**Hand-over after the visit to the small-animal clinic**

The clinic looks after dogs whose hind legs have become too weak to carry them, while the forelegs are sound. Ordinary dog carts keep the animal standing: it cannot lie down until someone lifts it out. They want a powered wheelchair for the hindquarters that lowers itself when the dog lies down and lifts it again when it rises, with nobody at hand.

**The dog**
- Up to 15 kg, of which the hindquarters are about 40%.
- Soft trunk, about 150 mm wide and 110 mm deep where a harness sits.
- Belly 130 to 150 mm above the floor when standing.

**What it must do**
- Lower and raise the hindquarters by at least 80 mm, in about 2 seconds.
- Stay up for as long as the dog stands, even with the battery flat.
- Run half an hour on a charge.
- Take short runs, in which the wheel load reaches three times the load at rest, and tight turns.
- Cross 8 mm door sills, forwards and backwards.

**Limits**
- At most 320 mm wide, to pass between furniture.
- At most 450 mm long in any position.
- At most 1.2 kg, because the dog pulls it.
- Homes and dry paths, with the odd splash. Hair and skin lie against it all day.

**Business**
- About twenty a year.
- Middle price: families pay for it themselves, but they expect it to be repairable.
- Our school workshop builds it, on small machines. There is no money for moulds, and assembly is by hand, by students.

The clinic will fit the first chair with us and load it in steps.

# The design

## What the dog puts on each wheel

The hindquarters weigh 0.4 × 15 kg × 9.81 = 59 N, so 29 N on each wheel at rest and 88 N in a run. I add 30 N sideways for a tyre that scrubs in a turn.

The sill sets the wheel size. A 45 mm wheel at an 8 mm step needs 29 N × tan 50° = 35 N of push. A 30 mm wheel would need 56 N. A larger wheel would add its extra radius to the lying height, so I stay at 45 mm.

## A leg that folds without running away from the dog

The simplest leg is one rigid link that swings back. With the hip 178 mm high, lowering it by 80 mm carries the wheel 136 mm behind the hip. The sling hangs 114 mm ahead of the hip, and the chest strap, 156 mm further on, would have to balance 59 × 250 / 156 = 95 N. That is too much to hang on a dog's back.

So the leg has a knee: a 64 mm thigh and a 103.5 mm shin. A steel link from the frame to a heel pin, 10.5 mm below the knee, bends the knee as the thigh swings back by 71°. The wheel stays 21 to 38 mm ahead of the hip, and the hip sinks 93 mm. The chest strap then takes 59 × 76 / 156 = 29 N standing and 35 N at worst midway.

A belt to the knee would be quieter. But a run puts 88 N × 47 mm = 4.1 N m on the knee, and on a 10 mm pulley radius that is 410 N, far beyond a small belt. Hence steel.

## Standing with a flat battery

Driving the thigh directly asks 29 N × 93 mm over 71°, or 2.2 N m on average. A strong standard servo stalls at 2.6 N m and should work steadily at a third of that. It would also have to hold the dog up all day.

Instead the servo turns a crank of 9 mm radius on the hip axis, and a rod from it pushes the same heel pin. The crank turns 225° for the whole fold, so the average falls to 29 N × 93 mm / 3.93 rad = 0.69 N m. Standing, the crank lies 10.5° past dead centre with the rod's eye against the link's upper pin. Weight presses it there, and so does drag at the wheel when the dog walks forwards. Lying, the shin rests on a slanted face in the thigh. Neither pose needs power.

## Servo and belt

The hip needs a fixed steel pin, so the servo sits 61 mm ahead and drives the crank through a 3 mm pitch belt, 9 mm wide. Pulleys of 24 and 28 teeth turn 225° of crank into 263° of the servo's 270°. The crank gets 2.6 × 28/24 × 0.95 = 2.88 N m at peak and 0.96 N m steadily. With pin friction I estimate 1.35 N m at the worst point of a rise and 0.75 N m to hold midway, both still to be tested. At 1.35 N m the belt pulls 1.35 / 0.0134 = 100 N.

The servo slides 0.95 mm either way in its window, and a set screw pushes it to tension the belt. A cable tie gathers the two runs.

## Metal where the pins push

At the heel pin, rod and link act on levers of only 5.5 and 6.5 mm about the knee. Backing into a sill gives 29 × 47 + 35 × 92 = 4.6 N m there, so about 700 N on a 5 mm pin loaded outside its seat. A printed shin would crush at the pin's mouth. The pin therefore sits in a 6 mm aluminium block bedded in epoxy in the shin, together with a steel sleeve that runs on the bronze knee pin.

Rod and link are S355, 2.5 and 2 mm thick. They run beside an aluminium inner cheek, which takes most of their thrust back to the hip. The outer cheek is printed PETG with a post across to the inner one. Two 3 mm dowels, 17 mm apart, stop the cheeks turning on each other when the tyre scrubs. I estimate 5 N m there, or about 300 N a dowel. The hip pin is 42CrMo4 with an 8 mm journal, bolted through plate and box.

## A guard over belt, links and knee

Bare, belt and links would collect hair and nip skin and fingers. So a printed guard, 1.2 mm thick, covers them and the knee on each side in every pose. It is shut outside, above, in front and behind, and has an inner wall where the folding knee swings out behind the plate. Below it is open, for the shin and also under the belt. It ends 78 mm below the hip, since the floor is at 85 mm when the dog lies. The hip pin stops 1.2 mm short of its outer wall.

## Carrying the dog past the acrylic

The side plates are 5 mm acrylic, 350 mm long. They hold straps, servos, guards and the front sensor, but the dog does not hang from them. Its weight hangs in a webbing sling from two hollow wings of the printed box, which also shut the servos off from the dog. Rows of holes let the dog hang 14 mm higher to 28 mm lower, in steps of 7.

A foam saddle on a thin ABS shell spreads the load: 59 N over 76 × 130 mm is 6 kPa. The chest strap's pull can raise that to about 9.5 kPa. A fabric wrap lies round the trunk, and four straps hold it and the plates steady.

## Knowing when the dog lies down

Two ultrasonic modules measure the gap to the floor, one under the front of a plate and one through the box floor. The controller is to fold the legs when the chest stays low and lift when it rises; its program isn't in the model yet, and must be tried on the dog.

A 7.4 V, 1,500 mAh pack feeds the board through an 8 A fuse and a rocker switch. Each servo has its own 6 V converter. Controller, converters and fuse are not drawn yet, so their fit and weight must still be checked. No wire crosses a leg joint. The front sensor's lead runs inside its plate in four clips and enters the box through a grommet.

## Making twenty a year

Nothing here repays a mould. Box, lid, guards, outer cheeks, shins and wheels are printed in PETG, and the shin lies flat so that its layers run lengthwise. The guard is printed standing on its top wall, and so needs no support. Plates, inner cheeks, links, rods and heel blocks are laser-cut, with pin seats reamed in jigs afterwards. Hip and knee pins, knee sleeves and axle spacers are turned; the toothed pulleys are milled. Servos, sensors, belt, bushes, dowels, wheel bearings and buckles are bought.

## Assembly and repair

Inserts and rear sensor go into the box first, then plates, hip pins and servos, then board, switch, jack and battery. Each leg is built on its outer cheek, slid on to its hip pin and clipped. The servo pulley is fitted with the crank on its standing stop, and then the belt is tensioned. The guard goes on last, from above, and two screws hold it; a screwdriver reaches them through holes in its outer wall. Each pair of cheeks is reamed together and must stay a pair. Three thumb screws open the lid for fuse and battery.

## Check against the brief

- **Lowering, 80 mm:** met, 93 mm.
- **Time, 2 s:** to be tested. Even with the peak load throughout, the sum gives 225° / (321°/s × 0.53) = 1.3 s.
- **Standing without power:** met by the stop. Backing into a sill works against it, but to pass dead centre the leg must first stretch by about 1.2° at the hip. Over that way the sill gives only 35 N × 0.22 mm = 8 N mm, against the weight's 29 N × 0.73 mm = 21 N mm.
- **Half an hour:** to be tested. The pack allows 3 A on average, and only moves or holding midway draw much.
- **Width, 320 mm:** met, 276 mm over the guards.
- **Length, 450 mm:** to be checked with the stirrups. Without them it is 410 mm in every pose, from the guards to the front of the plates, which leaves them 40 mm behind the guards.
- **Mass, 1.2 kg:** not met yet. My first estimate was 0.9 kg, but a rough sum of the parts gives 1.1 to 1.2 kg without the guards. At 46 g each, these make it 1.19 to 1.29 kg. The dampers, stirrups and screens named below come on top. At a guess of 20 g each for a damper and a stirrup and 5 g for a screen, two of each add 0.09 kg. I guess another 0.02 kg for the longer saddle, and 0.04 kg for controller, converters and fuse, which aren't among the parts yet. All this makes 1.34 to 1.44 kg. Box and plates weigh only about 0.3 kg together, so up to 0.24 kg must be saved over the whole chair.
- **Belly height, 130 to 150 mm:** met. The sling takes bellies from about 111 to 153 mm.
- **Trunk, 150 × 110 mm:** to be tested. The flank pads are shaped for a belly about 140 mm up, and sit less well at other heights. 
- **Runs and tight turns:** not shown. The loads are 88 N and 30 N a wheel, but the stresses in shins, cheeks and box wings must be worked out first; then to be tested in steps.
- **Sills, 8 mm:** to be tested. Both wheels together need 70 N from the dog.
- **Splashes:** to be tested. The box sheds them but is not sealed, and the servos hardly are.
- **Skin, all day:** not met yet. The saddle's 6 to 9.5 kPa is above the 4.3 kPa or so at which fine skin vessels can close. At 130 mm wide it must grow from 76 to about 170 mm long, on a shell stiff enough to spread the load.
- **Repair:** met by screws and clips for guards, servos and legs; a worn heel pin is changed with its shin, where its block is glued in.
- **Price:** not costed; the parts list must be priced.

There are weak spots, and I can accept none of them as they stand. There is no brake, so if power fails during a move the leg sinks on to its rest. A one-way damper on each leg must slow this to about 2 s, its size found by test. If one side fails, the controller brings the other to the same end: up if the failed leg is on its standing stop, where it doesn't sink, and otherwise down. A switch at each standing stop must tell it which end that is. The servo's output bearing carries the whole belt pull, with no support outboard; its life under 100 N must be tested, and a bearing added in the guard if it falls short. On the dog's side the guards leave the legs open below plates and box, where a hind paw could be nipped and hair can get in. A screen there has to be worked out together with the stirrups, and whether a finger still reaches the fold from below must be tried. Under the belt the guards are open as well, and a finger reaches its lower run about 10 mm above their edge; the screens must shut this too. A dog rises on its forelegs first, while the chair's legs are still folded. The guards' rear lower corners, then 7 mm above the floor and 68 mm behind the axles, touch it once the chest strap is 7 × 242 / 68 = 25 mm above level. Whether they scrape, crack or catch a tail there must be tried; if so, these corners must be cut back further. Nothing lifts the hind paws, which may drag. Padded stirrups must hold them more than 93 mm up when the dog stands, since the frame sinks that far, and clear of the folding legs and the rear sensor's view; their place has to be tried on the dog. A belly that is 140 mm up when standing still hangs about 45 mm above the floor when the dog lies down. The clinic must say whether a dog can rest like that; if not, legs and guards must be redrawn to sink further.

Next to be done, and not yet in the model that follows:

1. Stirrups, and screens on the dog's side of the legs and under the belts: no dog wears the chair without them.
2. Dampers and stop switches: nor without these.
3. A longer saddle on a stiffer shell: no dog wears the chair all day without it.
4. Controller, converters and fuse, and the controller's program: the chair can't move without them.
5. Saving weight: no release above 1.2 kg.

design.py (build123d, millimetres) builds the pieces and their assembly, and ends with product, the parts list, where each made piece names the folder of its shop programs. Its other words: bodies: what moves as one, the first standing still; joins: how the copies of a body hold; joints: a tree, each at 0 in the pose drawn; holds_by: the pair that keeps a setting, or hand, or load; stops: copies that meet at the end of a range; loops: pins that close a linkage; couples: gears, screws, belts and cables; rolls: how it runs on the floor; cables: drawn only; order: each copy with the way it comes from, and how far; show: about six seconds of the product at work; along: threaded on before the wire is fixed; in_place: wound, tied or threaded where it sits; carries: the load of its use; yearly: how many are made in a year; spec: the ratings, loads, sizes and flows of such a product; drives: what moves each axis; tools: tool points with their payload; tolerances: datums, sizes and fits that matter, by piece. Part 1 of 3:

FILE: design.py
"""Self-adjusting wheelchair for a dog's hindquarters, strapped to its plush display dog.

A servo on each side turns the hip pulley by a toothed belt. The pulley is a crank, whose rod folds the leg; a steel
link from the frame to the shin guides it. Standing, the crank lies past dead centre on a stop, where the dog's weight
and the wheel's drag both press it; lying, the shin lies on a rest in the thigh: neither pose needs power.
The hindquarters lie in a padded saddle, which hangs in a sling between the wings of the box.
"""
import math
from itertools import cycle

from build123d import *


# ---- Leg: axes and links. The hip axis stands at x = 0.
WHEEL_D = 45
THIGH = 64  # hip to knee
SHIN = 103.5  # knee to axle
THIGH_LEAN = 8  # behind plumb, standing
SHIN_LEAN = 27  # ahead of plumb, standing
FOLD = 71  # travel of the hip from standing to lying
KNEE_X = -THIGH * math.sin(math.radians(THIGH_LEAN))
AXLE_X = KNEE_X + SHIN * math.sin(math.radians(SHIN_LEAN))
AXLE_Z = WHEEL_D / 2
KNEE_Z = AXLE_Z + SHIN * math.cos(math.radians(SHIN_LEAN))
HIP_Z = KNEE_Z + THIGH * math.cos(math.radians(THIGH_LEAN))
SERVO_X = 61  # with the hip belt tight
SERVO_CLOCK = 8  # turn of the servo pulley at which the hip belt meshes

# ---- Bought dowels and bushes
ANCHOR_PIN_D, ANCHOR_PIN_L, HEEL_PIN_D, HEEL_PIN_L, CRANK_PIN_D, CRANK_PIN_L = 6, 20, 5, 12, 4, 14  # ISO 8734
POST_PIN_D, POST_PIN_L = 3, 16  # ISO 8734
DOWEL_LEAD = {3: 0.5, 4: 0.63, 5: 0.8, 6: 1.2}  # length of the lead chamfer, 15 degrees
FLANGED_BUSH_BORE = 8  # shaft diameter
FLANGED_BUSH_OD = 10  # housing bore
FLANGED_BUSH_L = 5.5  # length in all, flange included
FLANGED_BUSH_FLANGE = 15  # flange diameter
FLANGED_BUSH_T = 1  # flange thickness
FLANGED_BUSH_CH = 0.8  # length of the lead-in outside

# ---- Link, crank and rod, inside the thigh. Link and rod share the heel pin; the link's upper pin is also the crank's stop.
ANCHOR_R, ANCHOR_LEAN = 14.5, 33  # the link's upper pin, from the hip axis and ahead of plumb
HEEL = 10.5  # the heel pin, from the knee down the shin
CRANK_R = 9
LINK_T, ROD_T, LINK_PLAY, EYE_PLAY = 2, 2.5, 0.3, 0.1
ANCHOR_EYE_D, HEEL_EYE_D, CRANK_EYE_D = 11, 9.5, 9
ANCHOR_BORE = ANCHOR_PIN_D + EYE_PLAY
STOP_REACH = (CRANK_EYE_D + ANCHOR_PIN_D) / 2  # standing, the rod's eye lies on the anchor pin, 10.5 degrees past dead centre
CRANK_LEAN = ANCHOR_LEAN - math.degrees(math.acos((ANCHOR_R ** 2 + CRANK_R ** 2 - STOP_REACH ** 2) / (2 * ANCHOR_R * CRANK_R)))
ANCHOR, CRANK = ((r * math.sin(math.radians(lean)), -r * math.cos(math.radians(lean))) for r, lean in ((ANCHOR_R, ANCHOR_LEAN), (CRANK_R, CRANK_LEAN)))  # from the hip axis
HEEL_AT = (KNEE_X + HEEL * math.sin(math.radians(SHIN_LEAN)), KNEE_Z - HIP_Z - HEEL * math.cos(math.radians(SHIN_LEAN)))
LINK_L, ROD_L = (math.dist(top, HEEL_AT) for top in (ANCHOR, CRANK))
LINK_LEAN, ROD_LEAN = (math.degrees(math.atan2(HEEL_AT[1] - z, HEEL_AT[0] - x)) for x, z in (ANCHOR, CRANK))
# Their edges run round these arcs (along, across, radius; hollow if negative), and so pass hip pin and knee sleeve
LINK_EDGE = [(0, 0, ANCHOR_EYE_D / 2), (9, -9, -6), (LINK_L - 8.5, -6.2, -4.6), (LINK_L, 0, HEEL_EYE_D / 2), (9, 9, -6)]
ROD_EDGE = [(0, 0, CRANK_EYE_D / 2), (7, -2.4, 4), (27, -21.5, -20), (ROD_L - 9, -5, -4.6), (ROD_L, 0, HEEL_EYE_D / 2), (ROD_L - 9, 1.5, 4), (26, -16, 20), (8, 4, -4.4)]

# ---- Hip belt and pulleys, GT3 with 3 mm pitch
PITCH, HIP_BELT_W = 3, 9
BELT_BACK = 0.8  # outside the pitch line
BELT_LAND = 0.38  # inside the pitch line
BELT_TOOTH = [(0.3, 1.12), (0.7, 0.8), (0.9, 0)]  # half a tooth: along the belt, below the land
SERVO_TEETH, HIP_TEETH, HIP_BELT_TEETH = 24, 28, 67
GROOVE_D, GROOVE_DEPTH, TOOTH_TIP = 2.05, 1.28, 0.3  # the groove's arcs are one
HIP_GROOVE = 180 / HIP_TEETH  # from the crank pin, which lies under a tooth, to the next groove
PULLEY_HOLE_D, PULLEY_HOLES = 3.6, 6  # lighten the hip pulley; they and the crank pin are evenly spaced on one circle
FLANGE_D, FLANGE_T, SERVO_FACE = 24, 1, HIP_BELT_W + 1
CAP_HUB_D, CAP_BORE, CAP_GRIP = 8, 6, 0.04  # the servo pulley's outer flange is a cap, pressed in

# ---- Side plate, heights from the hip axis
PLATE_T = 5
PLATE_OUT = 104  # outer face from the dog's middle
PLATE_IN = PLATE_OUT - PLATE_T
PLATE_REAR, PLATE_L = -19, 350
PLATE_FRONT = PLATE_REAR + PLATE_L
PLATE_TOP, PLATE_BOTTOM, PLATE_HEEL, PLATE_KNEE = 22, -27, -22, 105  # the lower edge rises from x = PLATE_KNEE to the heel
LONG_WINDOW = (133, 241, -18, 13)  # x from, x to, z from, z to
SHORT_WINDOW = (283, 309, -11, 3)
NOTCHES, NOTCH_W, NOTCH_DEPTH = (17, 77), 4, 6
SERVO_WINDOW, LEAD_NOTCH = (42.4, 20.5), (6, 4.4)  # the servo slides 0.95 each way to set its belt; depth and width of the notch for its lead

# ---- Hip pin and thigh, places counted outward from the dog's middle
HIP_FLANGE_T, HIP_PCD, HIP_SCREW_TURN, SCREW_LOBE_D, PIN_LOBE_D = 3, 20, 70, 9, 12
PILOT_D, PILOT_L = 8, 4
HIP_BORE_D, HIP_BORE_L = 4.5, 22  # lightens the pin
TIP_D, TIP_OUT = 5, 2.3
JOURNAL_D, ROOT_R = FLANGED_BUSH_BORE, 0.5
RUN_PLAY, BUSH_GRIP, PIN_GRIP = 0.04, 0.05, 0.02  # off a shaft that runs in a bush; on a bush over its reamed seat; off the seat of a dowel
BORE_LEAD = 0.4  # lead-in chamfer
CLIP_GROOVE_D, CLIP_T = 4, 0.7
BUSH_WALL = 1
CHEEK_T, INNER_CHEEK_T, CHEEK_W, CHEEK_BOW = 3.6, 2.5, 25, 4
SHIN_T, SIDE_PLAY = 16, 0.3
FORK_GAP = 19.3  # between the cheeks
INNER_CHEEK_Y = PLATE_OUT + HIP_FLANGE_T + 0.1 + FLANGED_BUSH_T
FORK_Y = INNER_CHEEK_Y + INNER_CHEEK_T
LINK_Y = FORK_Y + LINK_PLAY
ROD_Y = LINK_Y + LINK_T + LINK_PLAY
DIVIDER_Y = ROD_Y + ROD_T + LINK_PLAY
ANCHOR_PIN_Y = ROD_Y + ROD_T - ANCHOR_PIN_L
OUTER_CHEEK_Y = FORK_Y + FORK_GAP
SHIN_Y = OUTER_CHEEK_Y - SIDE_PLAY - SHIN_T
THIGH_OUT = OUTER_CHEEK_Y + CHEEK_T
LEG_Y = SHIN_Y + SHIN_T / 2
CLIP_Y = THIGH_OUT + SIDE_PLAY
DIVIDER_D, DIVIDER_T = 28, 1
HIP_SPACER_D, HIP_SPACER_T = 16, 2.5  # beside the link
DRIVE_Y, DRIVE_W = DIVIDER_Y + DIVIDER_T, 10.3
SHOULDER_Y = DRIVE_Y + DRIVE_W
BOSS_D, BOSS_L = 14, OUTER_CHEEK_Y - SHOULDER_Y - SIDE_PLAY  # of the outer cheek, beside the hip pulley
BRIDGE_FROM, BRIDGE_TO, BRIDGE_H = 16, 42, OUTER_CHEEK_Y - DIVIDER_Y - SIDE_PLAY  # along the thigh, and across it as far as the rod
BRIDGE_HOLLOW_AT, BRIDGE_HOLLOW_D = (24.5, 2), 13
GUIDE_AT, GUIDE_D = (20, 11), 6  # on the bridge; it keeps the link in its lane
POST_FROM, POST_TO, POST_RELIEF = 28, 52, 0.4  # below the shin's rest the post falls back from it
POST_EDGE = [(POST_TO, 2.6), (31, -2.3), (POST_FROM, -3.9)]  # just behind the rod's sweep
POST_SCREWS = [(37, -4.8), (43.3, -4.2)]
POST_PINS, POST_PIN_DEPTH = [(31.6, -5.5), (48.7, -6.6)], 15  # dowels that keep the cheeks from turning on each other
ANCHOR_NOTCH_W, ANCHOR_NOTCH_SPARE = 7, 3  # in the inner cheek; degrees beyond each end of the travel
CHEEK_WINDOW_AT, CHEEK_WINDOW = (37, 7), (24, 9)  # lightens the inner cheek
KNEE_PIN_D, CAP_D, CAP_T, KNEE_TAP = 6, 21, 1.2, 8
KNEE_PIN_L = THIGH_OUT - INNER_CHEEK_Y + 0.05
CRANK_BUSH_L, TIP_BUSH_L = 10, 5

# ---- Shin and wheel
SHIN_W, PRONG_T, FORK_FROM, FORK_ROOT = 23, 3.5, 43, 3.5
RECESS_TO, RECESS_DEPTH = 33, DIVIDER_Y - SHIN_Y  # for the rod
BLOCK_T, BLOCK_PLAY, BLOCK_HEAD_D, BLOCK_TAIL_D, BLOCK_TAIL = 6, 0.15, 14, 10, 24  # heel block, bedded in epoxy in the shin
SLEEVE_D, SLEEVE_GRIP, SLEEVE_L = 8, 0.03, FORK_GAP - SIDE_PLAY - 0.1
HEEL_RELIEF = 2  # under the heel pin's end
AXLE_D, AXLE_HEAD_D, AXLE_SINK = 4, 8.96, 0.1
WHEEL_W, RIM_W, RIM_D, RIM_IN_D, HUB_D, SPOKES, SPOKE_W, BEAD = 7, 6, 38, 32, 18, 5, 4, 1
BEARING_D, BEARING_W, BEARING_RING_D, BEARING_FLANGE_D, BEARING_FLANGE_T = 11, 4, 6.2, 12.5, 1  # a pair of F694
BEARING_GRIP, TYRE_STRETCH = 0.08, 1  # on the diameter
SPACER_D = 6
SPACER_L = SHIN_T / 2 - PRONG_T - BEARING_W

# ---- Standard servo
SERVO_CL, SERVO_W, SERVO_EARS, SERVO_ET = 40.4, 20, 54.5, 2.5
SERVO_HX, SERVO_HY, SERVO_HOLE = 49.5, 10, 4.4
SERVO_UP, SERVO_DOWN, SERVO_AX = 10, 26.7, 10.1
SERVO_BOSS, SERVO_BH, SERVO_GEAR = 13, 1.6, 10
SPLINE_D, SPLINE_TEETH, SPLINE_H = 5.9, 25, 3.8
SPLINE_TOP = SERVO_UP + SERVO_BH + SPLINE_H
SERVO_MID = SERVO_X + SERVO_CL / 2 - SERVO_AX
SERVO_SCREW_D = 2.5  # thin, so that the ears can slide
SERVO_SCREWS = [(SERVO_MID + u * SERVO_HX / 2, v * SERVO_HY / 2) for u in (-1, 1) for v in (-1, 1)]
SERVO_PULLEY_Y = PLATE_OUT + SERVO_UP + SERVO_BH + 0.4
HIP_BELT_Y = SERVO_PULLEY_Y + FLANGE_T + SERVO_FACE / 2
SERVO_SEAT = PLATE_OUT + SPLINE_TOP - SERVO_PULLEY_Y  # depth of the pulley's spline
SERVO_WEB = 2
SERVO_STALL, SERVO_SPEED, BELT_YIELD = 2.6, 375, 0.95  # N m and degrees a second at 6 V: enough to raise the rated dog

# ---- Guard over belt, links and knee, heights from the hip axis
GUARD_T, GUARD_FOOT = 1.2, 3
GUARD_DEPTH = THIGH_OUT + TIP_OUT + 1.2 - PLATE_OUT  # clear of the hip pin's tip
GUARD_REAR, GUARD_FRONT = -79, 105  # behind the folded knee, and behind the loin strap
GUARD_BEND, GUARD_BOTTOM = -39, -78  # from the bend the rear wall slants in at 45 degrees; lying, the floor is at -85
GUARD_SCREWS, GUARD_ACCESS_D = [(-13.5, 16.5), (97.4, 15)], 6  # servo screws, and the holes through which they are reached
GUARD_FEET = [(PLATE_REAR - 2, -10, 13), (94, GUARD_FRONT, 11)]  # x from, x to, z from

# ---- Box, heights from the hip axis
BOX_FRONT, BOX_BOTTOM, WALL, END_WALL, LID_T = 32, -40, 1.6, 6, 2
BOX_TOP = PLATE_TOP - LID_T
FLOOR_Z = BOX_BOTTOM + WALL
LID_CORNER = 15
HOOK, SKIRT, LID_PLAY = 2, 6, 0.3  # dovetail along the front wall, and the lid's skirt that takes it
LID_SCREWS = [(PLATE_REAR + 4.5, y) for y in (-63, 23, 70)]  # the left one, by the battery
THUMB_D, THUMB_T, NECK_D, NECK_L, THUMB_THREAD = 7, 2, 4.5, 5, 8
INSERT_L = 5
WING_BOTTOM, WING_TO, WING_PLAY, BAY_SPARE = -14, 129, 0.4, 1.4  # behind the plates; the spare depth allows for a thin sheet
WING_IN = PLATE_OUT - SERVO_DOWN - BAY_SPARE - WALL
BAY_FROM, BAY_TO = SERVO_MID - SERVO_WINDOW[0] / 2, SERVO_MID + SERVO_WINDOW[0] / 2
TENSION_Y, TENSION_Z, TENSION_L = 85, -7.5, 12  # the set screw that pushes the servo from the hip
TENSION_BOSS_X, TENSION_NUT_X, TENSION_BOSS, NUT_SLOT, KEY_HOLE = 40.5, 43.5, 9.4, (4.4, 5.8), 3.5
BRACE = 16  # across each front corner
LEAD_WINDOW_Z, LEAD_WINDOW = -1, (11, 18)
GROMMET_AT, GROMMET_HOLE = (36.2, -80.2), 5
SWITCH_AT, SWITCH_CUT = (-76, 5), (19.4, 13.1)
JACK_AT, JACK_D, JACK_NUT_T = (46, 5), 8, 2
BATTERY, BATTERY_AT, BATTERY_PLAY, POCKET_H = (31, 27, 53), (6.5, 70), 1, 12
PAD_T, BATTERY_PAD_T, PAD_SQUEEZE = 2, 4, 1
BATTERY_Z = BOX_TOP - BATTERY_PAD_T + PAD_SQUEEZE - BATTERY[2]
BOARD_L, BOARD_W, BOARD_T, BOARD_AT = 126, 38, 1.6, (10, -10, -24)
BOARD_HOLES = [(u, v) for u in (-32, 50) for v in (-15, 15)]
POWER_SOCKETS = [(48, 0, 90), (41, 12, -90)]  # place and turn: battery, switch
SERVO_SOCKETS = [(-6, 9, 90), (-6, -9, 90)]  # right, left
SENSOR_SOCKETS = [(-50, -14.5, 0), (-50, 14.5, 0)]  # front, rear
CHARGE_SOCKET, HEAT_SOCKET = (58.5, -5, 90), (57.9, -14.6, 0)  # charging jack, the battery's thermistor
VH_2, VH_3, XH_2, XH_3, XH_4 = (7.9, 8.5, 10), (11.8, 8.5, 10), (7.4, 5.8, 7), (9.9, 5.8, 7), (12.4, 5.8, 7)  # JST headers
XH_PITCH = 2.5
VH_PITCH, VH_ROW = 3.96, 0.55  # of the pins, and their row off the header's middle

# ---- Ultrasonic modules, HC-SR04
SONAR_L, SONAR_W, CAN_D, CAN_H, CAN_PITCH = 45, 20, 16, 12, 26
SONAR_HOLES = [(-20.5, -8.25), (20.5, 8.25)]
FRONT_SONAR_X, PAD_L = 307, 16
REAR_SONAR, SONAR_BOSS = (0.5, -68.5), 4
LEAD_CLIPS = [(250, -24), (155, -24), (110, -23), (70, -21)]

# ---- Harness, heights from the hip axis
WRAP_W, WRAP_H, WRAP_R, WRAP_T, WRAP_L = 150, 110, 52, 1, 184
WRAP_X, WRAP_Z, WRAP_TILT = 100, 11, 7.5  # middle of its rear end; the dog's back falls towards the withers
BINDING_W, BINDING_T = 12, 1
WEB_W, WEB_T = 25, 1.2
LAYER = WEB_T + 0.1  # from one layer of webbing to the next
STRAP_X = {"loin": 122, "belly": 186, "rib": 223, "chest": 270}  # each strap lies square to the plates
SLING_X, SLING_BEND, SLING_HOLE = 114, 2, 3.2  # under the loin strap; each end is screwed down on a wing
SLING_PITCH, SLING_ROWS, SLING_END = 14, (-1, 0, 1, 2), 8  # rows of holes, from the screws towards each end: the dog hangs 14 higher to 28 lower, in steps of 7
NOSE_IN = WRAP_W / 2 + BINDING_T + LAYER  # of the wings, where the sling hangs from them
SLING_Y, SLING_ACROSS = NOSE_IN + 9, (-6, 6)
SLING_SCREWS = [(SLING_X + u, s * SLING_Y) for s in (-1, 1) for u in SLING_ACROSS]
TAIL_SLOT_Y, TAIL_SLOT = 95, (WEB_W + 1, 2.2)  # in each wing's deck, for the sling's spare end
SADDLE_AT, SADDLE_L, SADDLE_ARC, SHELL_T, SADDLE_PAD_T = 26, 76, 75, 0.75, 6  # inside the wrap, over the sling; degrees up each flank
FLANK_PAD_L, LOIN_PAD_L, FLANK_PAD_FROM, FLANK_SQUEEZE = 15, 5, -22.5, 1  # behind the straps
BUCKLE_LEAN = {"loin": 29, "rib": 14}
BUCKLE_W, BUCKLE_H, SOCKET_L, PLUG_L, BUCKLE_WALL, BUCKLE_MOUTH = 31, 8, 31, 18, 1.4, 6
BAR_D, BUCKLE_BLEND = 3, 0.8
BUCKLE_BARS = [(-29, 4), (9.3, 2.7), (16, 2.7)]  # sewn, gripping and pinching bar
LOCK_BARS = [(20, 0), (6.7, 0), (0, 0)]
LOCK_AT, LOCK_LEAN, LOCK_H = (-PLATE_OUT - 4.4, PLATE_TOP + 0.5), 38, 5
LOCK_FROM, LOCK_TO, LOCK_BOW, LOCK_RIM = -7.5, 23.5, 1.6, 2
TIE_W, TIE_T, TIE_HEAD = 2.5, 1, (5, 3.6, 4.7)
BELT_TIE_X, BELT_TIE_SPAN = 37, 18.7  # the tie gathers the runs of the hip belt, and rests where their path is shortest

# ---- Plush dog: rows of place along, two centre places and two half widths; a prop
DOG_NECK = [(106, 320, 0, 8, 8), (114, 319, 0, 34, 38), (136, 317, 0, 57, 60), (178, 321, 0, 66, 68), (219, 329, 0, 61, 58), (250, 345, 0, 49, 46), (278, 360, 0, 45, 41), (303, 378, 0, 42, 37), (330, 398, 0, 30, 25)]
DOG_HEAD = [(336, 0, 306, 4, 4), (343, 0, 307, 23, 26), (365, 0, 310, 43, 48), (402, 0, 313, 53, 57), (438, 0, 311, 45, 49), (458, 0, 308, 27, 30), (465, 0, 306, 4, 4)]
DOG_MUZZLE = [(400, 0, 280, 30, 26), (432, 0, 287, 36, 34), (465, 0, 288, 31, 33), (492, 0, 285, 26, 27), (507, 0, 288, 17, 19), (513, 0, 290, 4, 5)]
DOG_EAR = [(251, 417, 53, 4, 2), (259, 410, 54, 19, 6), (280, 399, 55, 34, 9), (305, 394, 53, 36, 10), (332, 397, 45, 28, 10), (350, 400, 32, 14, 7)]
DOG_FORELEG = [(8, 405, 42, 16, 14), (36, 389, 42, 19, 17), (60, 367, 42, 21, 18), (92, 345, 42, 20, 18), (114, 328, 42, 29, 23), (150, 319, 41, 35, 28), (195, 322, 30, 26, 20)]
DOG_PAW = [(0, 416, 42, 21, 12), (9, 418, 42, 32, 20), (22, 419, 42, 33, 21), (33, 414, 42, 24, 16), (38, 408, 42, 6, 5)]
DOG_HIND_LEG = [(-107, 28, 98, 3, 3), (-97, 28, 100, 14, 14), (-72, 28, 110, 15, 16), (-40, 28, 122, 12, 12), (0, 28, 124, 12, 12), (38, 29, 125, 16, 12), (68, 30, 150, 22, 26), (90, 30, 172, 24, 30)]
DOG_TAIL = [(215, 74, 0, 22, 24), (240, 67, 0, 17, 17), (258, 66, 0, 13, 12), (269, 70, 0, 10, 9), (274, 73, 0, 3, 3)]
DOG_RUMP = [(-56, 0.25), (-50, 0.53), (-37, 0.79), (-19, 0.95), (0, 1)]  # place along the wrap, share of its section
DOG_EYE, DOG_NOSE, BELL_AT = (449, 28, 323, 9), (507, 0, 297, 10), (406, 0, 240)
SPLINT_TOP, SPLINT_L, SPLINT_W, SPLINT_LEAN, SPLINT_HOLES = (341, 23.5, 102), 102, 17, 38, 6

UP = (Align.CENTER, Align.CENTER, Align.MIN)
DOWN = (Align.CENTER, Align.CENTER, Align.MAX)
PIN_CLOCK = ANCHOR_LEAN - 90
FLANGE_HOLES, HIP_SCREWS = ([(HIP_PCD / 2 * math.cos(math.radians(a + turn)), HIP_PCD / 2 * math.sin(math.radians(a + turn))) for a in (HIP_SCREW_TURN, 180, -HIP_SCREW_TURN)] for turn in (0, PIN_CLOCK))


# ======== Outlines that several pieces share

def pitch_r(teeth):
    return teeth * PITCH / (2 * math.pi)


def groove_r(teeth):
    """Radius on which the centres of a pulley's round grooves lie."""
    return pitch_r(teeth) - BELT_LAND - GROOVE_DEPTH + GROOVE_D / 2


def pulley_outline(teeth, first_groove=0):
    with BuildSketch() as outline:
        Circle(pitch_r(teeth) - BELT_LAND)
        with PolarLocations(groove_r(teeth), teeth, first_groove):
            Circle(GROOVE_D / 2, mode=Mode.SUBTRACT)
        fillet(outline.vertices(), TOOTH_TIP)
    return outline.sketch


def pulley_holes():
    return PolarLocations(CRANK_R, PULLEY_HOLES + 1).local_locations[1:]


def cheek_outline():
    """The hip lies at the origin and the knee on +x; the cheek bows towards +y."""
    with BuildSketch() as outline:
        with BuildLine() as spine:
            ThreePointArc((0, 0), (THIGH / 2, CHEEK_BOW), (THIGH, 0))
        SlotArc(spine.wire(), CHEEK_W)
    return outline.sketch


def knee_bend(fold):
    """Angle of the shin to the line of the thigh, as the link sets it."""
    turn = math.radians(THIGH_LEAN + ANCHOR_LEAN + fold)
    x, y = ANCHOR_R * math.cos(turn) - THIGH, ANCHOR_R * math.sin(turn)
    reach = math.hypot(x, y)
    return math.degrees(math.atan2(y, x) - math.acos((HEEL ** 2 + reach ** 2 - LINK_L ** 2) / (2 * HEEL * reach)))


def crank_turn(fold):
    """Of the crank from its standing stop, when the thigh has swung back so far."""
    thigh = -math.radians(THIGH_LEAN + fold)
    shin = thigh + math.radians(knee_bend(fold))
    ahead, down = THIGH * math.sin(thigh) + HEEL * math.sin(shin), THIGH * math.cos(thigh) + HEEL * math.cos(shin)
    reach = math.hypot(ahead, down)
    return CRANK_LEAN - math.degrees(math.atan2(ahead, down) - math.acos((CRANK_R ** 2 + reach ** 2 - ROD_L ** 2) / (2 * CRANK_R * reach)))


def lead_notch():
    """At the hip end of the servo's window: the lead goes in with the servo, bent alongside its case."""
    with BuildSketch() as notch:
        with Locations((BAY_FROM, 0)):
            SlotOverall(2 * LEAD_NOTCH[0], LEAD_NOTCH[1])
    return notch.sketch


def wrap_height(x):
    """Of the wrap's middle, from the hip axis."""
    return WRAP_Z - (x - WRAP_X) * math.tan(math.radians(WRAP_TILT))


def aside(point, heading, by):
    """So far to the right of a point, for one who travels on that heading."""
    return point[0] + by * math.sin(heading), point[1] - by * math.cos(heading)


def tangent(a, b):
    """The straight run from circle a to circle b, each (u, v, r) with r > 0 passed anticlockwise: start, end, heading."""
    gap = math.hypot(b[0] - a[0], b[1] - a[1])
    heading = math.atan2(b[1] - a[1], b[0] - a[0]) + math.asin((a[2] - b[2]) / gap)
    return aside(a, heading, a[2]), aside(b, heading, b[2]), heading


def course(circles):
    """Straight runs of a band that passes these circles, and the angle by which it turns between them."""
    runs = [tangent(a, b) for a, b in zip(circles, circles[1:])]
    senses = [math.copysign(1, c[2]) for c in circles[1:-1]]
    return runs, [s * ((b[2] - a[2]) * s % math.tau) for a, b, s in zip(runs, runs[1:], senses)]


def endless(circles, out=0):
    """The face within a closed course round these circles, so far outside them."""
    runs, turns = course(circles + circles[:2])
    with BuildSketch() as outline:
        with BuildLine():
            for (start, end, heading), circle, turn in zip(runs, circles[1:] + circles[:1], turns):
                Line(aside(start, heading, out), aside(end, heading, out))
                ThreePointArc(*[aside(circle, heading + turn * share, circle[2] + out) for share in (0, 0.5, 1)])
        make_face()
    return outline.sketch


def band(circles, thickness, width):
    """A band on that course in the YZ plane, its width centred on x = 0."""
    runs, turns = course(circles)
    with BuildPart() as strip:
        with BuildSketch(Plane.YZ):
            with BuildLine():
                for by in (thickness / 2, -thickness / 2):
                    for start, end, heading in runs:
                        Line(aside(start, heading, by), aside(end, heading, by))
                    for circle, run, turn in zip(circles[1:], runs, turns):
                        ThreePointArc(*[aside(circle, run[2] + turn * share, circle[2] + by) for share in (0, 0.5, 1)])
                for tip, heading in ((runs[0][0], runs[0][2]), runs[-1][1:]):
                    Line(aside(tip, heading, thickness / 2), aside(tip, heading, -thickness / 2))
            make_face()
        extrude(amount=width / 2, both=True)
    return strip.part


# ======== Frame

def make_side_plate():
    """Acrylic with its tan paper left on, but for the places of pads and lead clips; the hip axis is the origin."""
    with BuildPart() as plate:
        with BuildSketch() as outline:
            Polygon((PLATE_REAR, PLATE_HEEL), (PLATE_KNEE, PLATE_BOTTOM), (PLATE_FRONT, PLATE_BOTTOM), (PLATE_FRONT, PLATE_TOP), (PLATE_REAR, PLATE_TOP), align=None)
            fillet(outline.vertices().group_by(Axis.X)[0] + outline.vertices().group_by(Axis.X)[-1], 1.5)
            for x0, x1, z0, z1 in (LONG_WINDOW, SHORT_WINDOW):
                with Locations(((x0 + x1) / 2, (z0 + z1) / 2)):
                    RectangleRounded(x1 - x0, z1 - z0, 2.5, mode=Mode.SUBTRACT)
            with Locations(*[(x, PLATE_TOP) for x in NOTCHES]):
                RectangleRounded(NOTCH_W, 2 * NOTCH_DEPTH, 0.5, mode=Mode.SUBTRACT)
            with Locations((SERVO_MID, 0)):  # window for a standard servo
                RectangleRounded(*SERVO_WINDOW, 1, mode=Mode.SUBTRACT)
            add(lead_notch(), mode=Mode.SUBTRACT)
        extrude(amount=PLATE_T)
        Hole(PILOT_D / 2)
        with Locations(ANCHOR):
            Hole(ANCHOR_BORE / 2)
        with Locations(*HIP_SCREWS):
            Hole(3.4 / 2)
        with Locations(*SERVO_SCREWS, *GUARD_SCREWS):
            Hole((SERVO_SCREW_D + 0.2) / 2)
    return plate.part


def board_spot(u, v, up=0):
    """A point of the board in the box: its length runs across the dog."""
    return BOARD_AT[0] - v, BOARD_AT[1] + u, BOARD_AT[2] + up


def make_box():
    """Joins the side plates and holds the electrics; the origin lies on the hip axis, midway. Its hollow wings house the servos, back the plates and carry the sling."""
    middle, length = (PLATE_REAR + BOX_FRONT) / 2, BOX_FRONT - PLATE_REAR
    rear, front, end, well = PLATE_REAR + WALL, BOX_FRONT - WALL, PLATE_IN - END_WALL, BRACE - WALL * math.sqrt(2)
    nose, skin = BAY_TO + WALL, PLATE_IN - WALL
    end_walls = Plane.XZ.offset(PLATE_IN), Plane.XZ.offset(-end)
    with BuildPart() as box:
        with BuildSketch(Plane.XY.offset(BOX_BOTTOM)):
            with Locations((middle, 0)):
                RectangleRounded(length, 2 * PLATE_IN, 2)
        extrude(amount=BOX_TOP - BOX_BOTTOM)
        chamfer(box.faces().sort_by(Axis.Z)[0].edges(), 0.5)
        with BuildSketch(Plane.XY.offset(WING_BOTTOM)):  # wings
            Polygon((middle, WING_IN), (nose, WING_IN), (nose + 4, NOSE_IN), (WING_TO, NOSE_IN), (WING_TO, PLATE_IN), (middle, PLATE_IN), align=None)
            mirror(about=Plane.XZ)
        extrude(amount=BOX_TOP - WING_BOTTOM)
        fillet([edge for edge in box.faces().sort_by(Axis.Z)[-1].edges() if abs(abs(edge.center().Y) - NOSE_IN) < 0.01], SLING_BEND)
        with BuildSketch(Plane.XY.offset(FLOOR_Z)) as room:  # a brace across each front corner takes the wing's bending
            Polygon((rear, -end), (front - BRACE, -end), (front, BRACE - end), (front, end - BRACE), (front - BRACE, end), (rear, end), align=None)
            fillet(room.vertices().group_by(Axis.X)[0], 3)
            Polygon((front - well, end), (front, end - well), (front, end), align=None)
            mirror(about=Plane.XZ)
        extrude(amount=BOX_TOP - FLOOR_Z, mode=Mode.SUBTRACT)
        for x0, x1 in ((rear + 3, front - BRACE), (front - well, front)):  # below the plates the end walls are thin
            with BuildSketch(Plane.YZ.offset(x0)):
                Polygon((end, FLOOR_Z), (skin, FLOOR_Z), (skin, PLATE_HEEL + end - skin), (end, PLATE_HEEL), align=None)
                mirror(about=Plane.YZ)
            extrude(amount=x1 - x0, mode=Mode.SUBTRACT)
        with BuildSketch(Plane.XY.offset(WING_BOTTOM + WALL)):  # servo bays
            Polygon((front, end), (front, end - well), (BOX_FRONT, WING_IN + WALL), (BAY_TO, WING_IN + WALL), (BAY_TO, skin), (BAY_FROM, skin), (BAY_FROM, end), align=None)
            mirror(about=Plane.XZ)
        extrude(amount=BOX_TOP - WING_BOTTOM - 2 * WALL, mode=Mode.SUBTRACT)
        with BuildSketch(Plane.XY.offset(WING_BOTTOM)):  # the wings' noses are open below, but for the servo's front seat
            Polygon((nose, NOSE_IN + WALL), (WING_TO - WALL, NOSE_IN + WALL), (WING_TO - WALL, skin), (nose + 7, skin), (nose + 7, end), (nose, end), align=None)
            mirror(about=Plane.XZ)
        extrude(amount=BOX_TOP - WING_BOTTOM - WALL, mode=Mode.SUBTRACT)
        with BuildSketch(Plane.XY.offset(BOX_TOP)):  # ribs for the sling's inserts
            with Locations((WING_TO, SLING_Y), (WING_TO, -SLING_Y)):
                Rectangle(WING_TO - SLING_SCREWS[0][0] + 4, 8, align=(Align.MAX, Align.CENTER))
        extrude(amount=-INSERT_L - 2)
        with BuildSketch(Plane.XY.offset(BOX_TOP)):  # slots for the sling's spare ends
            with Locations(*[(SLING_X, s * (TAIL_SLOT_Y + TAIL_SLOT[1] / 2)) for s in (-1, 1)]):
                Rectangle(*TAIL_SLOT)
        extrude(amount=-WALL, mode=Mode.SUBTRACT)
        chamfer([edge for edge in box.edges(Select.LAST).group_by(Axis.Z)[-1] if abs(abs(edge.center().Y) - TAIL_SLOT_Y) < 0.01], 1)
        with BuildSketch(Plane.YZ.offset(TENSION_BOSS_X)):  # bosses for the tension screws
            with Locations((end, WING_BOTTOM)):
                Rectangle(end - TENSION_Y + TENSION_BOSS / 2, TENSION_Z - WING_BOTTOM + TENSION_BOSS / 2, align=(Align.MAX, Align.MIN))
            mirror(about=Plane.YZ)
        extrude(amount=BAY_FROM - TENSION_BOSS_X)
        with BuildSketch(Plane.YZ.offset(TENSION_NUT_X)):  # their nuts slide in from below
            with Locations((TENSION_Y, TENSION_Z)):
                RegularPolygon(NUT_SLOT[1] / 2, 6, major_radius=False, rotation=90)
                Rectangle(NUT_SLOT[1], TENSION_Z - WING_BOTTOM, align=(Align.CENTER, Align.MAX))
            mirror(about=Plane.YZ)
        extrude(amount=NUT_SLOT[0], mode=Mode.SUBTRACT)
        with BuildSketch(Plane.YZ.offset(PLATE_REAR)):  # a long key reaches them through rear wall and brace
            with Locations((TENSION_Y, TENSION_Z), (-TENSION_Y, TENSION_Z)):
                Circle(KEY_HOLE / 2)
        extrude(amount=BAY_FROM - PLATE_REAR, mode=Mode.SUBTRACT)
        for x, y in LID_SCREWS:  # corbels for the lid's inserts
            with BuildSketch(Plane.XZ.offset(-y)):
                Polygon((PLATE_REAR + 1, BOX_TOP), (PLATE_REAR + 1, BOX_TOP - 17), (x + 4.5, BOX_TOP - 9), (x + 4.5, BOX_TOP), align=None)
            extrude(amount=4.5, both=True)
        with BuildSketch(Plane.XZ):  # dovetail for the lid
            Polygon((BOX_FRONT, BOX_TOP), (BOX_FRONT, BOX_TOP - HOOK - 1), (BOX_FRONT + HOOK, BOX_TOP - 1), (BOX_FRONT + HOOK, BOX_TOP), align=None)
        extrude(amount=WING_IN, both=True)
        for x in NOTCHES:  # keys in the plates' notches
            with BuildSketch(Plane.YZ.offset(x)):
                root = PLATE_TOP - NOTCH_DEPTH + 0.5
                Polygon((PLATE_IN - 0.6, root), (PLATE_IN, root), (PLATE_OUT, root + PLATE_T), (PLATE_OUT, PLATE_TOP), (PLATE_IN - 0.6, PLATE_TOP), align=None)
                mirror(about=Plane.YZ)
            extrude(amount=NOTCH_W / 2 - 0.4, both=True)
        with BuildSketch(Plane.XY.offset(FLOOR_Z)):  # battery pocket, with a ledge that keeps the pack off the floor
            with Locations(BATTERY_AT):
                RectangleRounded(*[size + BATTERY_PLAY + 2 * WALL for size in BATTERY[:2]], 2 + WALL)
                RectangleRounded(*[size - 4 for size in BATTERY[:2]], 2, mode=Mode.SUBTRACT)
        extrude(amount=POCKET_H)
        with BuildSketch(Plane.XY.offset(BATTERY_Z)):
            with Locations(BATTERY_AT):
                RectangleRounded(*[size + BATTERY_PLAY for size in BATTERY[:2]], 2)
        extrude(amount=POCKET_H, mode=Mode.SUBTRACT)
        with BuildSketch(Plane.XY.offset(FLOOR_Z + POCKET_H)):  # its lead-in
            with Locations(BATTERY_AT):
                RectangleRounded(*[size + BATTERY_PLAY + 1.2 for size in BATTERY[:2]], 2.6)
        extrude(amount=-1, taper=45, mode=Mode.SUBTRACT)
        posts = [board_spot(u, v) for u, v in BOARD_HOLES]
        seats = [(REAR_SONAR[0] + v, REAR_SONAR[1] + u, FLOOR_Z + SONAR_BOSS) for u, v in SONAR_HOLES]
        with Locations(*posts):
            Cylinder(3.4, BOARD_AT[2] - FLOOR_Z, align=DOWN)
            Cylinder(2.3 / 2, 10, align=DOWN, mode=Mode.SUBTRACT)
        with Locations(*seats):
            Cylinder(2.4, SONAR_BOSS, align=DOWN)
            Cylinder(1.5 / 2, SONAR_BOSS + 1, align=DOWN, mode=Mode.SUBTRACT)
        with BuildSketch(Plane.XY.offset(BOX_BOTTOM)):  # the rear sensor's cans look through the floor; the gap round them is the box's drain
            with Locations(REAR_SONAR):
                with GridLocations(0, CAN_PITCH, 1, 2):
                    Circle(CAN_D / 2 + 0.25)
        extrude(amount=WALL + SONAR_BOSS, mode=Mode.SUBTRACT)
        with BuildSketch(*[Plane((front - BRACE / 2, s * (end - BRACE / 2), LEAD_WINDOW_Z), (1, -s, 0), (1, s, 0)) for s in (-1, 1)]):  # windows in the braces pass the leads with their plugs
            RectangleRounded(*LEAD_WINDOW, 2)
        extrude(amount=WALL, mode=Mode.SUBTRACT)
        with Locations((*GROMMET_AT, WING_BOTTOM)):
            Cylinder(GROMMET_HOLE / 2, WALL, align=UP, mode=Mode.SUBTRACT)
        with BuildSketch(Plane.YZ.offset(PLATE_REAR)):  # cut-outs for a 21 x 15 rocker switch, upright, and the charging jack
            with Locations(SWITCH_AT):
                Rectangle(SWITCH_CUT[1], SWITCH_CUT[0])
            with Locations(JACK_AT):
                Circle(JACK_D / 2 + 0.2)
        extrude(amount=WALL, mode=Mode.SUBTRACT)
        with Locations(*[(x, y, BOX_TOP) for x, y in LID_SCREWS + SLING_SCREWS]):  # M3 heat-set inserts
            Cylinder(2, INSERT_L + 2, align=DOWN, mode=Mode.SUBTRACT)
        with BuildSketch(*end_walls):
            with Locations((SERVO_MID, 0)):  # window for the servo
                Rectangle(SERVO_WINDOW[0], SERVO_W + 2 * WING_PLAY)
            add(lead_notch())
            with Locations(*HIP_SCREWS):
                Circle(3.4 / 2)
            with Locations(ANCHOR):  # right through, so that the pin cannot bottom on a thin sheet
                Circle(ANCHOR_BORE / 2)
        extrude(amount=-END_WALL, mode=Mode.SUBTRACT)
        with Locations(*[Plane((x, s * PLATE_IN, z), z_dir=(0, s, 0)) for s in (-1, 1) for x, z in SERVO_SCREWS + GUARD_SCREWS]):  # pilots for the tapping screws of servos and guards
            Cylinder(0.8 * SERVO_SCREW_D / 2, END_WALL + 2, align=DOWN, mode=Mode.SUBTRACT)
    return box.part


def make_lid():
    """Its underside is z = 0. The skirt covers the seam that faces the dog, and hooks under the box's dovetail as the lid is slid back."""
    inner = BOX_FRONT + LID_PLAY
    front = inner + HOOK + WALL
    with BuildPart() as lid:
        with BuildSketch() as outline:
            with Locations(((PLATE_REAR + front) / 2, 0)):
                Rectangle(front - PLATE_REAR, 2 * (PLATE_IN - 1))
            fillet(outline.vertices().group_by(Axis.X)[0], LID_CORNER)
            fillet(outline.vertices().group_by(Axis.X)[-1], 3)
            with Locations(*LID_SCREWS):
                Circle(3.4 / 2, mode=Mode.SUBTRACT)
        extrude(amount=LID_T)
        chamfer(lid.faces().sort_by(Axis.Z)[-1].outer_wire().edges(), 0.4)
        with BuildSketch(Plane.XZ):
            Polygon((inner + HOOK, 0), (inner + HOOK, -1), (inner, -HOOK - 1), (inner, -SKIRT), (front, -SKIRT), (front, 0), align=None)
        extrude(amount=WING_IN - 0.5, both=True)
    return lid.part


def make_lid_screw():
    """Knurled thumb screw: the lid comes off without a tool, for fuse and battery."""
    with BuildPart() as screw:
        Cylinder(3 / 2, THUMB_THREAD, align=DOWN)
        chamfer(screw.edges().sort_by(Axis.Z)[0], 0.35)
        Cylinder(NECK_D / 2, NECK_L, align=UP)
        with Locations((0, 0, NECK_L)):
            Cylinder(THUMB_D / 2, THUMB_T, align=UP)
        chamfer(screw.faces().sort_by(Axis.Z)[-1].edges(), 0.5)
    return screw.part


def make_pad(length, width, thickness):
    with BuildPart() as pad:
        with BuildSketch():
            RectangleRounded(length, width, 1)
        extrude(amount=thickness)
    return pad.part


def make_sensor_pad():
    return make_pad(PAD_L, SONAR_W, PAD_T)


def make_battery_pad():
    """Foam under the lid that presses the battery into its pocket."""
    return make_pad(BATTERY[0] - 10, BATTERY[1] - 10, BATTERY_PAD_T)


def make_flank_pad(length=FLANK_PAD_L, x=STRAP_X["rib"]):
    """Firm foam that holds the plate off the dog against a strap's pull. Its back is x = 0, its hollow face takes the wrap."""
    with BuildPart() as pad:
        with BuildSketch() as outline:
            with Locations((0, FLANK_PAD_FROM)):
                Rectangle(PLATE_IN / 2, PLATE_TOP - FLANK_PAD_FROM, align=(Align.MIN, Align.MIN))
            with Locations((PLATE_IN + FLANK_SQUEEZE, wrap_height(x))):
                RectangleRounded(WRAP_W, WRAP_H, WRAP_R, mode=Mode.SUBTRACT)
            fillet(outline.vertices().group_by(Axis.Y)[0].sort_by(Axis.X)[-1:] + outline.vertices().group_by(Axis.Y)[-1].sort_by(Axis.X)[-1:], 3)
        extrude(amount=length)
    return pad.part


def make_loin_pad():
    """The same on the end of a wing."""
    return make_flank_pad(LOIN_PAD_L, WING_TO)


def make_board():
    """Carrier for controller, fuse and the two 6 V converters."""
    with BuildPart() as board:
        with BuildSketch():
            RectangleRounded(BOARD_L, BOARD_W, 2)
            with Locations(*BOARD_HOLES):
                Circle(3.2 / 2, mode=Mode.SUBTRACT)
            for sockets, pins in ((POWER_SOCKETS, 2), (SERVO_SOCKETS, 3)):  # JST VH headers
                with Locations(*[Pos(u, v) * Rot(0, 0, turn) * Pos(0, VH_ROW) for u, v, turn in sockets]):
                    with GridLocations(VH_PITCH, 0, pins, 1):
                        Circle(1.7 / 2, mode=Mode.SUBTRACT)
        extrude(amount=BOARD_T)
    return board.part


# ======== Leg: z points away from the dog

def flange_outline():
    """A lobe for each screw, and one on +x for the link's anchor pin."""
    return endless([(ANCHOR_R, 0, PIN_LOBE_D / 2), *[(x, y, SCREW_LOBE_D / 2) for x, y in FLANGE_HOLES]])


def make_hip_pin():
    """Stands on the plate's outer face at z = 0. Inner cheek and hip pulley run on its journal; the thin tip takes the outer cheek and the clip."""
    shoulder, clip, tip = (y - PLATE_OUT for y in (SHOULDER_Y, CLIP_Y, THIGH_OUT + TIP_OUT))
    with BuildPart() as pin:
        extrude(flange_outline(), amount=HIP_FLANGE_T)
        Cylinder((JOURNAL_D - RUN_PLAY) / 2, shoulder, align=UP)
        fillet(pin.edges(Select.LAST).filter_by(GeomType.CIRCLE).sort_by(Axis.Z)[0], ROOT_R)
        Cylinder((PILOT_D - 0.05) / 2, PILOT_L, align=DOWN)
        Cylinder((TIP_D - RUN_PLAY) / 2, tip, align=UP)
        ends = pin.edges().filter_by(GeomType.CIRCLE).group_by(Axis.Z)
        chamfer(ends[0] + ends[-1] + ends[-2].sort_by(SortBy.RADIUS)[-1:], 0.4)
        with Locations((0, 0, HIP_BORE_L - PILOT_L)):
            Cylinder(HIP_BORE_D / 2, HIP_BORE_L, align=DOWN, mode=Mode.SUBTRACT)
            Cone(HIP_BORE_D / 2, 0, 0.3 * HIP_BORE_D, align=UP, mode=Mode.SUBTRACT)
        with BuildSketch(Plane.XY.offset(clip)):  # groove for a DIN 6799 clip
            Circle(TIP_D)
            Circle(CLIP_GROOVE_D / 2, mode=Mode.SUBTRACT)
        extrude(amount=CLIP_T + 0.05, mode=Mode.SUBTRACT)
        with Locations(*[(x, y, HIP_FLANGE_T) for x, y in FLANGE_HOLES]):  # for ISO 10642 M3
            CounterSinkHole(3.4 / 2, 6.9 / 2, HIP_FLANGE_T, 90)
        with Locations((ANCHOR_R, 0, HIP_FLANGE_T)):  # for an ISO 8734 dowel, which goes on through plate and box
            CounterSinkHole((ANCHOR_PIN_D - PIN_GRIP) / 2, ANCHOR_PIN_D / 2 + 0.3, HIP_FLANGE_T, 90)
    return pin.part


def make_drive_pulley():
    """It turns on its own bush and is the leg's crank; the crank pin stands on +x, out of the face z = 0."""
    with BuildPart() as pulley:
        extrude(pulley_outline(HIP_TEETH, HIP_GROOVE), amount=DRIVE_W)
        with Locations(Plane.XY.offset(DRIVE_W), -Plane.XY):
            CounterSinkHole(JOURNAL_D / 2 + BUSH_WALL, JOURNAL_D / 2 + BUSH_WALL + BORE_LEAD, DRIVE_W, 90)
        with Locations(-Plane((CRANK_R, 0, 0))):  # for an ISO 8734 dowel
            CounterSinkHole((CRANK_PIN_D - PIN_GRIP) / 2, CRANK_PIN_D / 2 + 0.3, DRIVE_W, 90)
        with Locations(*pulley_holes()):
            Hole(PULLEY_HOLE_D / 2)
    return pulley.part


def make_servo_pulley():
    """Its inner flange lies on z = 0; the bore has the servo's 25-tooth spline."""
    with BuildPart() as pulley:
        Cylinder(FLANGE_D / 2, FLANGE_T, align=UP)
        with BuildSketch(Plane.XY.offset(FLANGE_T)):
            add(pulley_outline(SERVO_TEETH))
        extrude(amount=SERVO_FACE)
        extrude(spline_outline(0.02), amount=SERVO_SEAT, mode=Mode.SUBTRACT)
        with Locations((0, 0, FLANGE_T + SERVO_FACE)):
            CounterSinkHole(CAP_HUB_D / 2, CAP_HUB_D / 2 + BORE_LEAD, FLANGE_T + SERVO_FACE - SERVO_SEAT, 90)
    return pulley.part


def make_pulley_cap():
    """The servo pulley's outer flange, whose underside is z = 0. The screw draws its hub down on the servo's output."""
    hub = FLANGE_T + SERVO_FACE - SERVO_SEAT
    with BuildPart() as cap:
        Cylinder((CAP_HUB_D + CAP_GRIP) / 2, hub, align=DOWN)
        chamfer(cap.edges().sort_by(Axis.Z)[0], 0.4)
        Cylinder(FLANGE_D / 2, FLANGE_T, align=UP)
        with Locations((0, 0, FLANGE_T)):
            CounterBoreHole(3.2 / 2, CAP_BORE / 2, FLANGE_T + hub - SERVO_WEB)
    return cap.part


def make_belt_divider():
    """Inner flange of the hip pulley, on the ends of its bush and crank pin: it keeps belt and rod apart."""
    with BuildPart() as divider:
        Cylinder(DIVIDER_D / 2, DIVIDER_T, align=UP)
        Hole((JOURNAL_D + 0.25) / 2 + BUSH_WALL)
        with Locations((CRANK_R, 0)):
            Hole((CRANK_PIN_D + 0.2) / 2)
    return divider.part


def make_hip_spacer():
    """Round the inner cheek's bush: it keeps the rod on the crank pin."""
    with BuildPart() as spacer:
        Cylinder(HIP_SPACER_D / 2, HIP_SPACER_T, align=UP)
        Hole((FLANGED_BUSH_OD + 0.3) / 2)
    return spacer.part


def make_strut(edge, thickness, top_pin, length):
    """From its upper pin at the origin to the heel pin on +x; its eyes are greased."""
    with BuildPart() as strut:
        extrude(endless(edge), amount=thickness, dir=(0, 0, 1))
        for x, pin in ((0, top_pin), (length, HEEL_PIN_D)):
            with Locations((x, 0)):
                Hole((pin + EYE_PLAY) / 2)
    return strut.part


def make_knee_link():
    """Hangs on the anchor pin, and makes the knee fold as the thigh swings back."""
    return make_strut(LINK_EDGE, LINK_T, ANCHOR_PIN_D, LINK_L)


def make_crank_rod():
    """Hangs on the crank pin, and pushes the leg straight."""
    return make_strut(ROD_EDGE, ROD_T, CRANK_PIN_D, ROD_L)


def make_inner_cheek():
    """Beside link and rod, it takes most of their thrust back to the hip, and covers the heel pin's end in every pose. The anchor pin runs free in its notch."""
    with BuildPart() as cheek:
        with BuildSketch() as outline:
            add(cheek_outline())
            with BuildLine() as way:
                CenterArc((0, 0), ANCHOR_R, THIGH_LEAN + ANCHOR_LEAN - ANCHOR_NOTCH_SPARE, FOLD + 2 * ANCHOR_NOTCH_SPARE)
            SlotArc(way.wire(), ANCHOR_NOTCH_W, mode=Mode.SUBTRACT)
            fillet(outline.vertices().filter_by_position(Axis.X, 0, ANCHOR_R).sort_by(Axis.Y)[-1], 1)
            with Locations(CHEEK_WINDOW_AT):
                SlotOverall(*CHEEK_WINDOW, mode=Mode.SUBTRACT)
        extrude(amount=INNER_CHEEK_T)
        with Locations((0, 0, INNER_CHEEK_T)):  # seats for the flanged bush and the knee pin
            Hole(FLANGED_BUSH_OD / 2)
        with Locations((THIGH, 0)):
            Hole(KNEE_PIN_D / 2)
        with Locations(*POST_SCREWS):
            Hole(3.4 / 2)
        with Locations(*POST_PINS):  # for ISO 8734 dowels
            Hole((POST_PIN_D - PIN_GRIP) / 2)
    return cheek.part

def make_outer_cheek(hand):
    """Its inner face is z = 0. The post reaches across to the inner cheek, and takes the leg's twist; the bridge's slanted face is the rest for the folded shin."""
    outline, shut = cheek_outline(), math.radians(180 - knee_bend(FOLD))
    shin_edge = lambda x, gap=0: (x, ((THIGH - x) * math.sin(shut) - SHIN_W / 2 - gap) / math.cos(shut))
    with BuildPart() as cheek:
        extrude(outline, amount=CHEEK_T)
        chamfer(cheek.faces().sort_by(Axis.Z)[-1].edges(), 0.5)
        Cylinder(BOSS_D / 2, BOSS_L, align=DOWN)
        with BuildSketch() as bridge:
            add(outline)
            Polygon((BRIDGE_FROM, -CHEEK_W), (POST_TO, -CHEEK_W), shin_edge(POST_TO, POST_RELIEF), shin_edge(BRIDGE_TO), shin_edge(BRIDGE_FROM), align=None, mode=Mode.INTERSECT)
            with Locations(BRIDGE_HOLLOW_AT):
                Circle(BRIDGE_HOLLOW_D / 2, mode=Mode.SUBTRACT)
        extrude(amount=-BRIDGE_H)
        with Locations(GUIDE_AT):
            Cylinder(GUIDE_D / 2, OUTER_CHEEK_Y - ROD_Y, align=DOWN)
        with BuildSketch():  # post: the bridge's whole section behind the rod
            add(bridge.sketch)
            Polygon((POST_FROM, -CHEEK_W), (POST_TO, -CHEEK_W), *POST_EDGE, align=None, mode=Mode.INTERSECT)
        extrude(amount=-FORK_GAP)
        with Locations(*[(x, y, -FORK_GAP) for x, y in POST_SCREWS]):  # M3 heat-set inserts
            Cylinder(2, INSERT_L + 2, align=UP, mode=Mode.SUBTRACT)
        with Locations(*[-Plane((x, y, -FORK_GAP)) for x, y in POST_PINS]):  # the inner cheek's dowels push in without play
            CounterSinkHole(POST_PIN_D / 2, POST_PIN_D / 2 + 0.3, POST_PIN_DEPTH, 90)
        for x, d in ((0, TIP_D + 2 * BUSH_WALL), (THIGH, KNEE_PIN_D)):
            with Locations((x, 0, CHEEK_T)):
                CounterSinkHole(d / 2, d / 2 + BORE_LEAD, CHEEK_T + BOSS_L, 90)
        if hand < 0:
            mirror(about=Plane.XZ, mode=Mode.REPLACE)
    return cheek.part


def make_right_cheek():
    return make_outer_cheek(1)


def make_left_cheek():
    return make_outer_cheek(-1)


def make_guard(hand):
    """Its back lies on the side plate at z = 0. It covers belt, links and knee in every pose, and is open below for the shin."""
    corner = [(GUARD_REAR, PLATE_TOP), (GUARD_REAR, GUARD_BEND), (GUARD_REAR + GUARD_BEND - GUARD_BOTTOM, GUARD_BOTTOM)]
    rear, bend = GUARD_REAR + GUARD_T, GUARD_BEND + GUARD_T * (math.sqrt(2) - 1)
    front, top, low, back = GUARD_FRONT - GUARD_T, PLATE_TOP - GUARD_T, 2 * GUARD_BOTTOM, PLATE_REAR - 0.3
    with BuildPart() as guard:
        with BuildSketch():
            Polygon(*corner, (14, GUARD_BOTTOM), (44, PLATE_HEEL), (GUARD_FRONT, PLATE_HEEL), (GUARD_FRONT, PLATE_TOP), align=None)
        extrude(amount=GUARD_DEPTH + GUARD_T)
        chamfer(guard.faces().sort_by(Axis.Z)[-1].edges(), 0.5)
        with BuildSketch():  # hollow
            Polygon((rear, top), (rear, bend), (rear + bend - low, low), (front, low), (front, top), align=None)
        extrude(amount=GUARD_DEPTH, mode=Mode.SUBTRACT)
        with BuildSketch():  # inner wall, behind the plate
            Polygon(*corner, (back, GUARD_BOTTOM), (back, PLATE_TOP), align=None)
        extrude(amount=-GUARD_T)
        with BuildSketch():  # feet on the plate
            for x0, x1, z0 in GUARD_FEET:
                with Locations(((x0 + x1) / 2, (z0 + PLATE_TOP) / 2)):
                    Rectangle(x1 - x0, PLATE_TOP - z0)
        extrude(amount=GUARD_FOOT)
        with Locations(*[(x, z, 0) for x, z in GUARD_SCREWS]):
            Cylinder((SERVO_SCREW_D + 0.2) / 2, GUARD_FOOT, align=UP, mode=Mode.SUBTRACT)
        with Locations(*[(x, z, GUARD_DEPTH) for x, z in GUARD_SCREWS]):
            Cylinder(GUARD_ACCESS_D / 2, GUARD_T, align=UP, mode=Mode.SUBTRACT)
        if hand < 0:
            mirror(about=Plane.XZ, mode=Mode.REPLACE)
    return guard.part


def make_right_guard():
    return make_guard(1)


def make_left_guard():
    return make_guard(-1)


def block_outline(play=0):
    return endless([(0, 0, BLOCK_HEAD_D / 2), (BLOCK_TAIL, 0, BLOCK_TAIL_D / 2)], play)


def make_heel_block():
    """Metal seat of heel pin and knee sleeve, so that the thrust of link and rod does not pass through the print; the knee is the origin."""
    with BuildPart() as block:
        extrude(block_outline(), amount=BLOCK_T, dir=(0, 0, 1))
        for x, d in ((0, SLEEVE_D), (HEEL, HEEL_PIN_D - PIN_GRIP)):
            with Locations(-Plane((x, 0, 0))):
                CounterSinkHole(d / 2, d / 2 + BORE_LEAD, BLOCK_T, 90)
    return block.part


def make_knee_sleeve():
    """Pressed through heel block and shin, it runs greased on the knee pin from cheek to cheek."""
    with BuildPart() as sleeve:
        Cylinder((SLEEVE_D + SLEEVE_GRIP) / 2, SLEEVE_L, align=UP)
        chamfer(sleeve.edges().sort_by(Axis.Z)[-1], 0.3)
        Hole(KNEE_PIN_D / 2)
    return sleeve.part


def make_shin():
    """The knee is the origin, the inner face z = 0; both legs take the same shin."""
    with BuildPart() as shin:
        with BuildSketch():
            with Locations((SHIN / 2, 0)):
                SlotCenterToCenter(SHIN, SHIN_W)
        extrude(amount=SHIN_T)
        chamfer(shin.faces().filter_by(Plane.XY).edges(), 0.5)
        with BuildSketch(Plane.XZ):  # fork
            with Locations((FORK_FROM, SHIN_T / 2)):
                RectangleRounded(SHIN, SHIN_T - 2 * PRONG_T, FORK_ROOT, align=(Align.MIN, Align.CENTER))
        extrude(amount=SHIN_W, both=True, mode=Mode.SUBTRACT)
        with BuildSketch(Plane.XZ):  # recess for the rod
            Polygon((-SHIN_W, 0), (RECESS_TO + RECESS_DEPTH, 0), (RECESS_TO, RECESS_DEPTH), (-SHIN_W, RECESS_DEPTH), align=None)
        extrude(amount=SHIN_W, both=True, mode=Mode.SUBTRACT)
        extrude(block_outline(BLOCK_PLAY), amount=RECESS_DEPTH + BLOCK_T, dir=(0, 0, 1), mode=Mode.SUBTRACT)
        with Locations(-Plane((0, 0, RECESS_DEPTH + BLOCK_T))):
            CounterSinkHole(SLEEVE_D / 2, SLEEVE_D / 2 + BORE_LEAD, SHIN_T, 90)
        with Locations((HEEL, 0, RECESS_DEPTH + BLOCK_T)):
            Cylinder(HEEL_PIN_D / 2 + 0.5, HEEL_RELIEF, align=UP, mode=Mode.SUBTRACT)
        with Locations((SHIN, 0, 0)):  # M4 heat-set insert
            Cylinder((AXLE_D + 1) / 2, PRONG_T, align=UP, mode=Mode.SUBTRACT)
        with Locations((SHIN, 0, SHIN_T + 0.1 - AXLE_SINK)):  # for ISO 10642 M4
            CounterSinkHole((AXLE_D + 0.1) / 2, AXLE_HEAD_D / 2 + 0.1, PRONG_T, 90)
    return shin.part


def make_knee_pin():
    """Its broad head is the knee cap; the head's underside is z = 0."""
    with BuildPart() as pin:
        Cylinder((KNEE_PIN_D - RUN_PLAY) / 2, KNEE_PIN_L, align=DOWN)
        Cylinder(CAP_D / 2, CAP_T, align=UP)
        ends = pin.edges().filter_by(GeomType.CIRCLE).group_by(Axis.Z)
        chamfer(ends[0] + ends[-1], 0.4)
        with Locations((0, 0, -KNEE_PIN_L)):  # M3
            Cylinder(3 / 2, KNEE_TAP, align=UP, mode=Mode.SUBTRACT)
            Cylinder(2.5 / 2, KNEE_TAP + 2, align=UP, mode=Mode.SUBTRACT)
    return pin.part


def rim_section(inner, width, seat=RIM_D):
    """Section from that radius to the tyre's seat, with the groove for its bead."""
    r, w = seat / 2, width / 2
    return [(inner, -w), (r, -w), (r, -1.5 * BEAD), (r - BEAD, -BEAD / 2), (r - BEAD, BEAD / 2), (r, 1.5 * BEAD), (r, w), (inner, w)]


def make_wheel():
    """A flanged F694 bearing is pressed into each side of the hub, which the two flanges shut in."""
    with BuildPart() as wheel:
        with BuildSketch(Plane.XZ):
            Polygon(*rim_section((BEARING_D - BEARING_GRIP) / 2, RIM_W), align=None)
        revolve(axis=Axis.Z)
        chamfer(wheel.edges().filter_by(GeomType.CIRCLE).group_by(SortBy.RADIUS)[0], 0.3)
        with BuildSketch() as openings:
            Circle(RIM_IN_D / 2)
            Circle(HUB_D / 2, mode=Mode.SUBTRACT)
            with PolarLocations(RIM_IN_D / 3, SPOKES):
                Rectangle(RIM_IN_D / 2, SPOKE_W, mode=Mode.SUBTRACT)
            fillet(openings.vertices(), 1.5)
        extrude(amount=WHEEL_W, both=True, mode=Mode.SUBTRACT)
    return wheel.part


def make_axle_spacer():
    """Between a prong and the bearing's inner ring."""
    with BuildPart() as spacer:
        Cylinder(SPACER_D / 2, SPACER_L, align=UP)
        Hole((AXLE_D + 0.1) / 2)
    return spacer.part
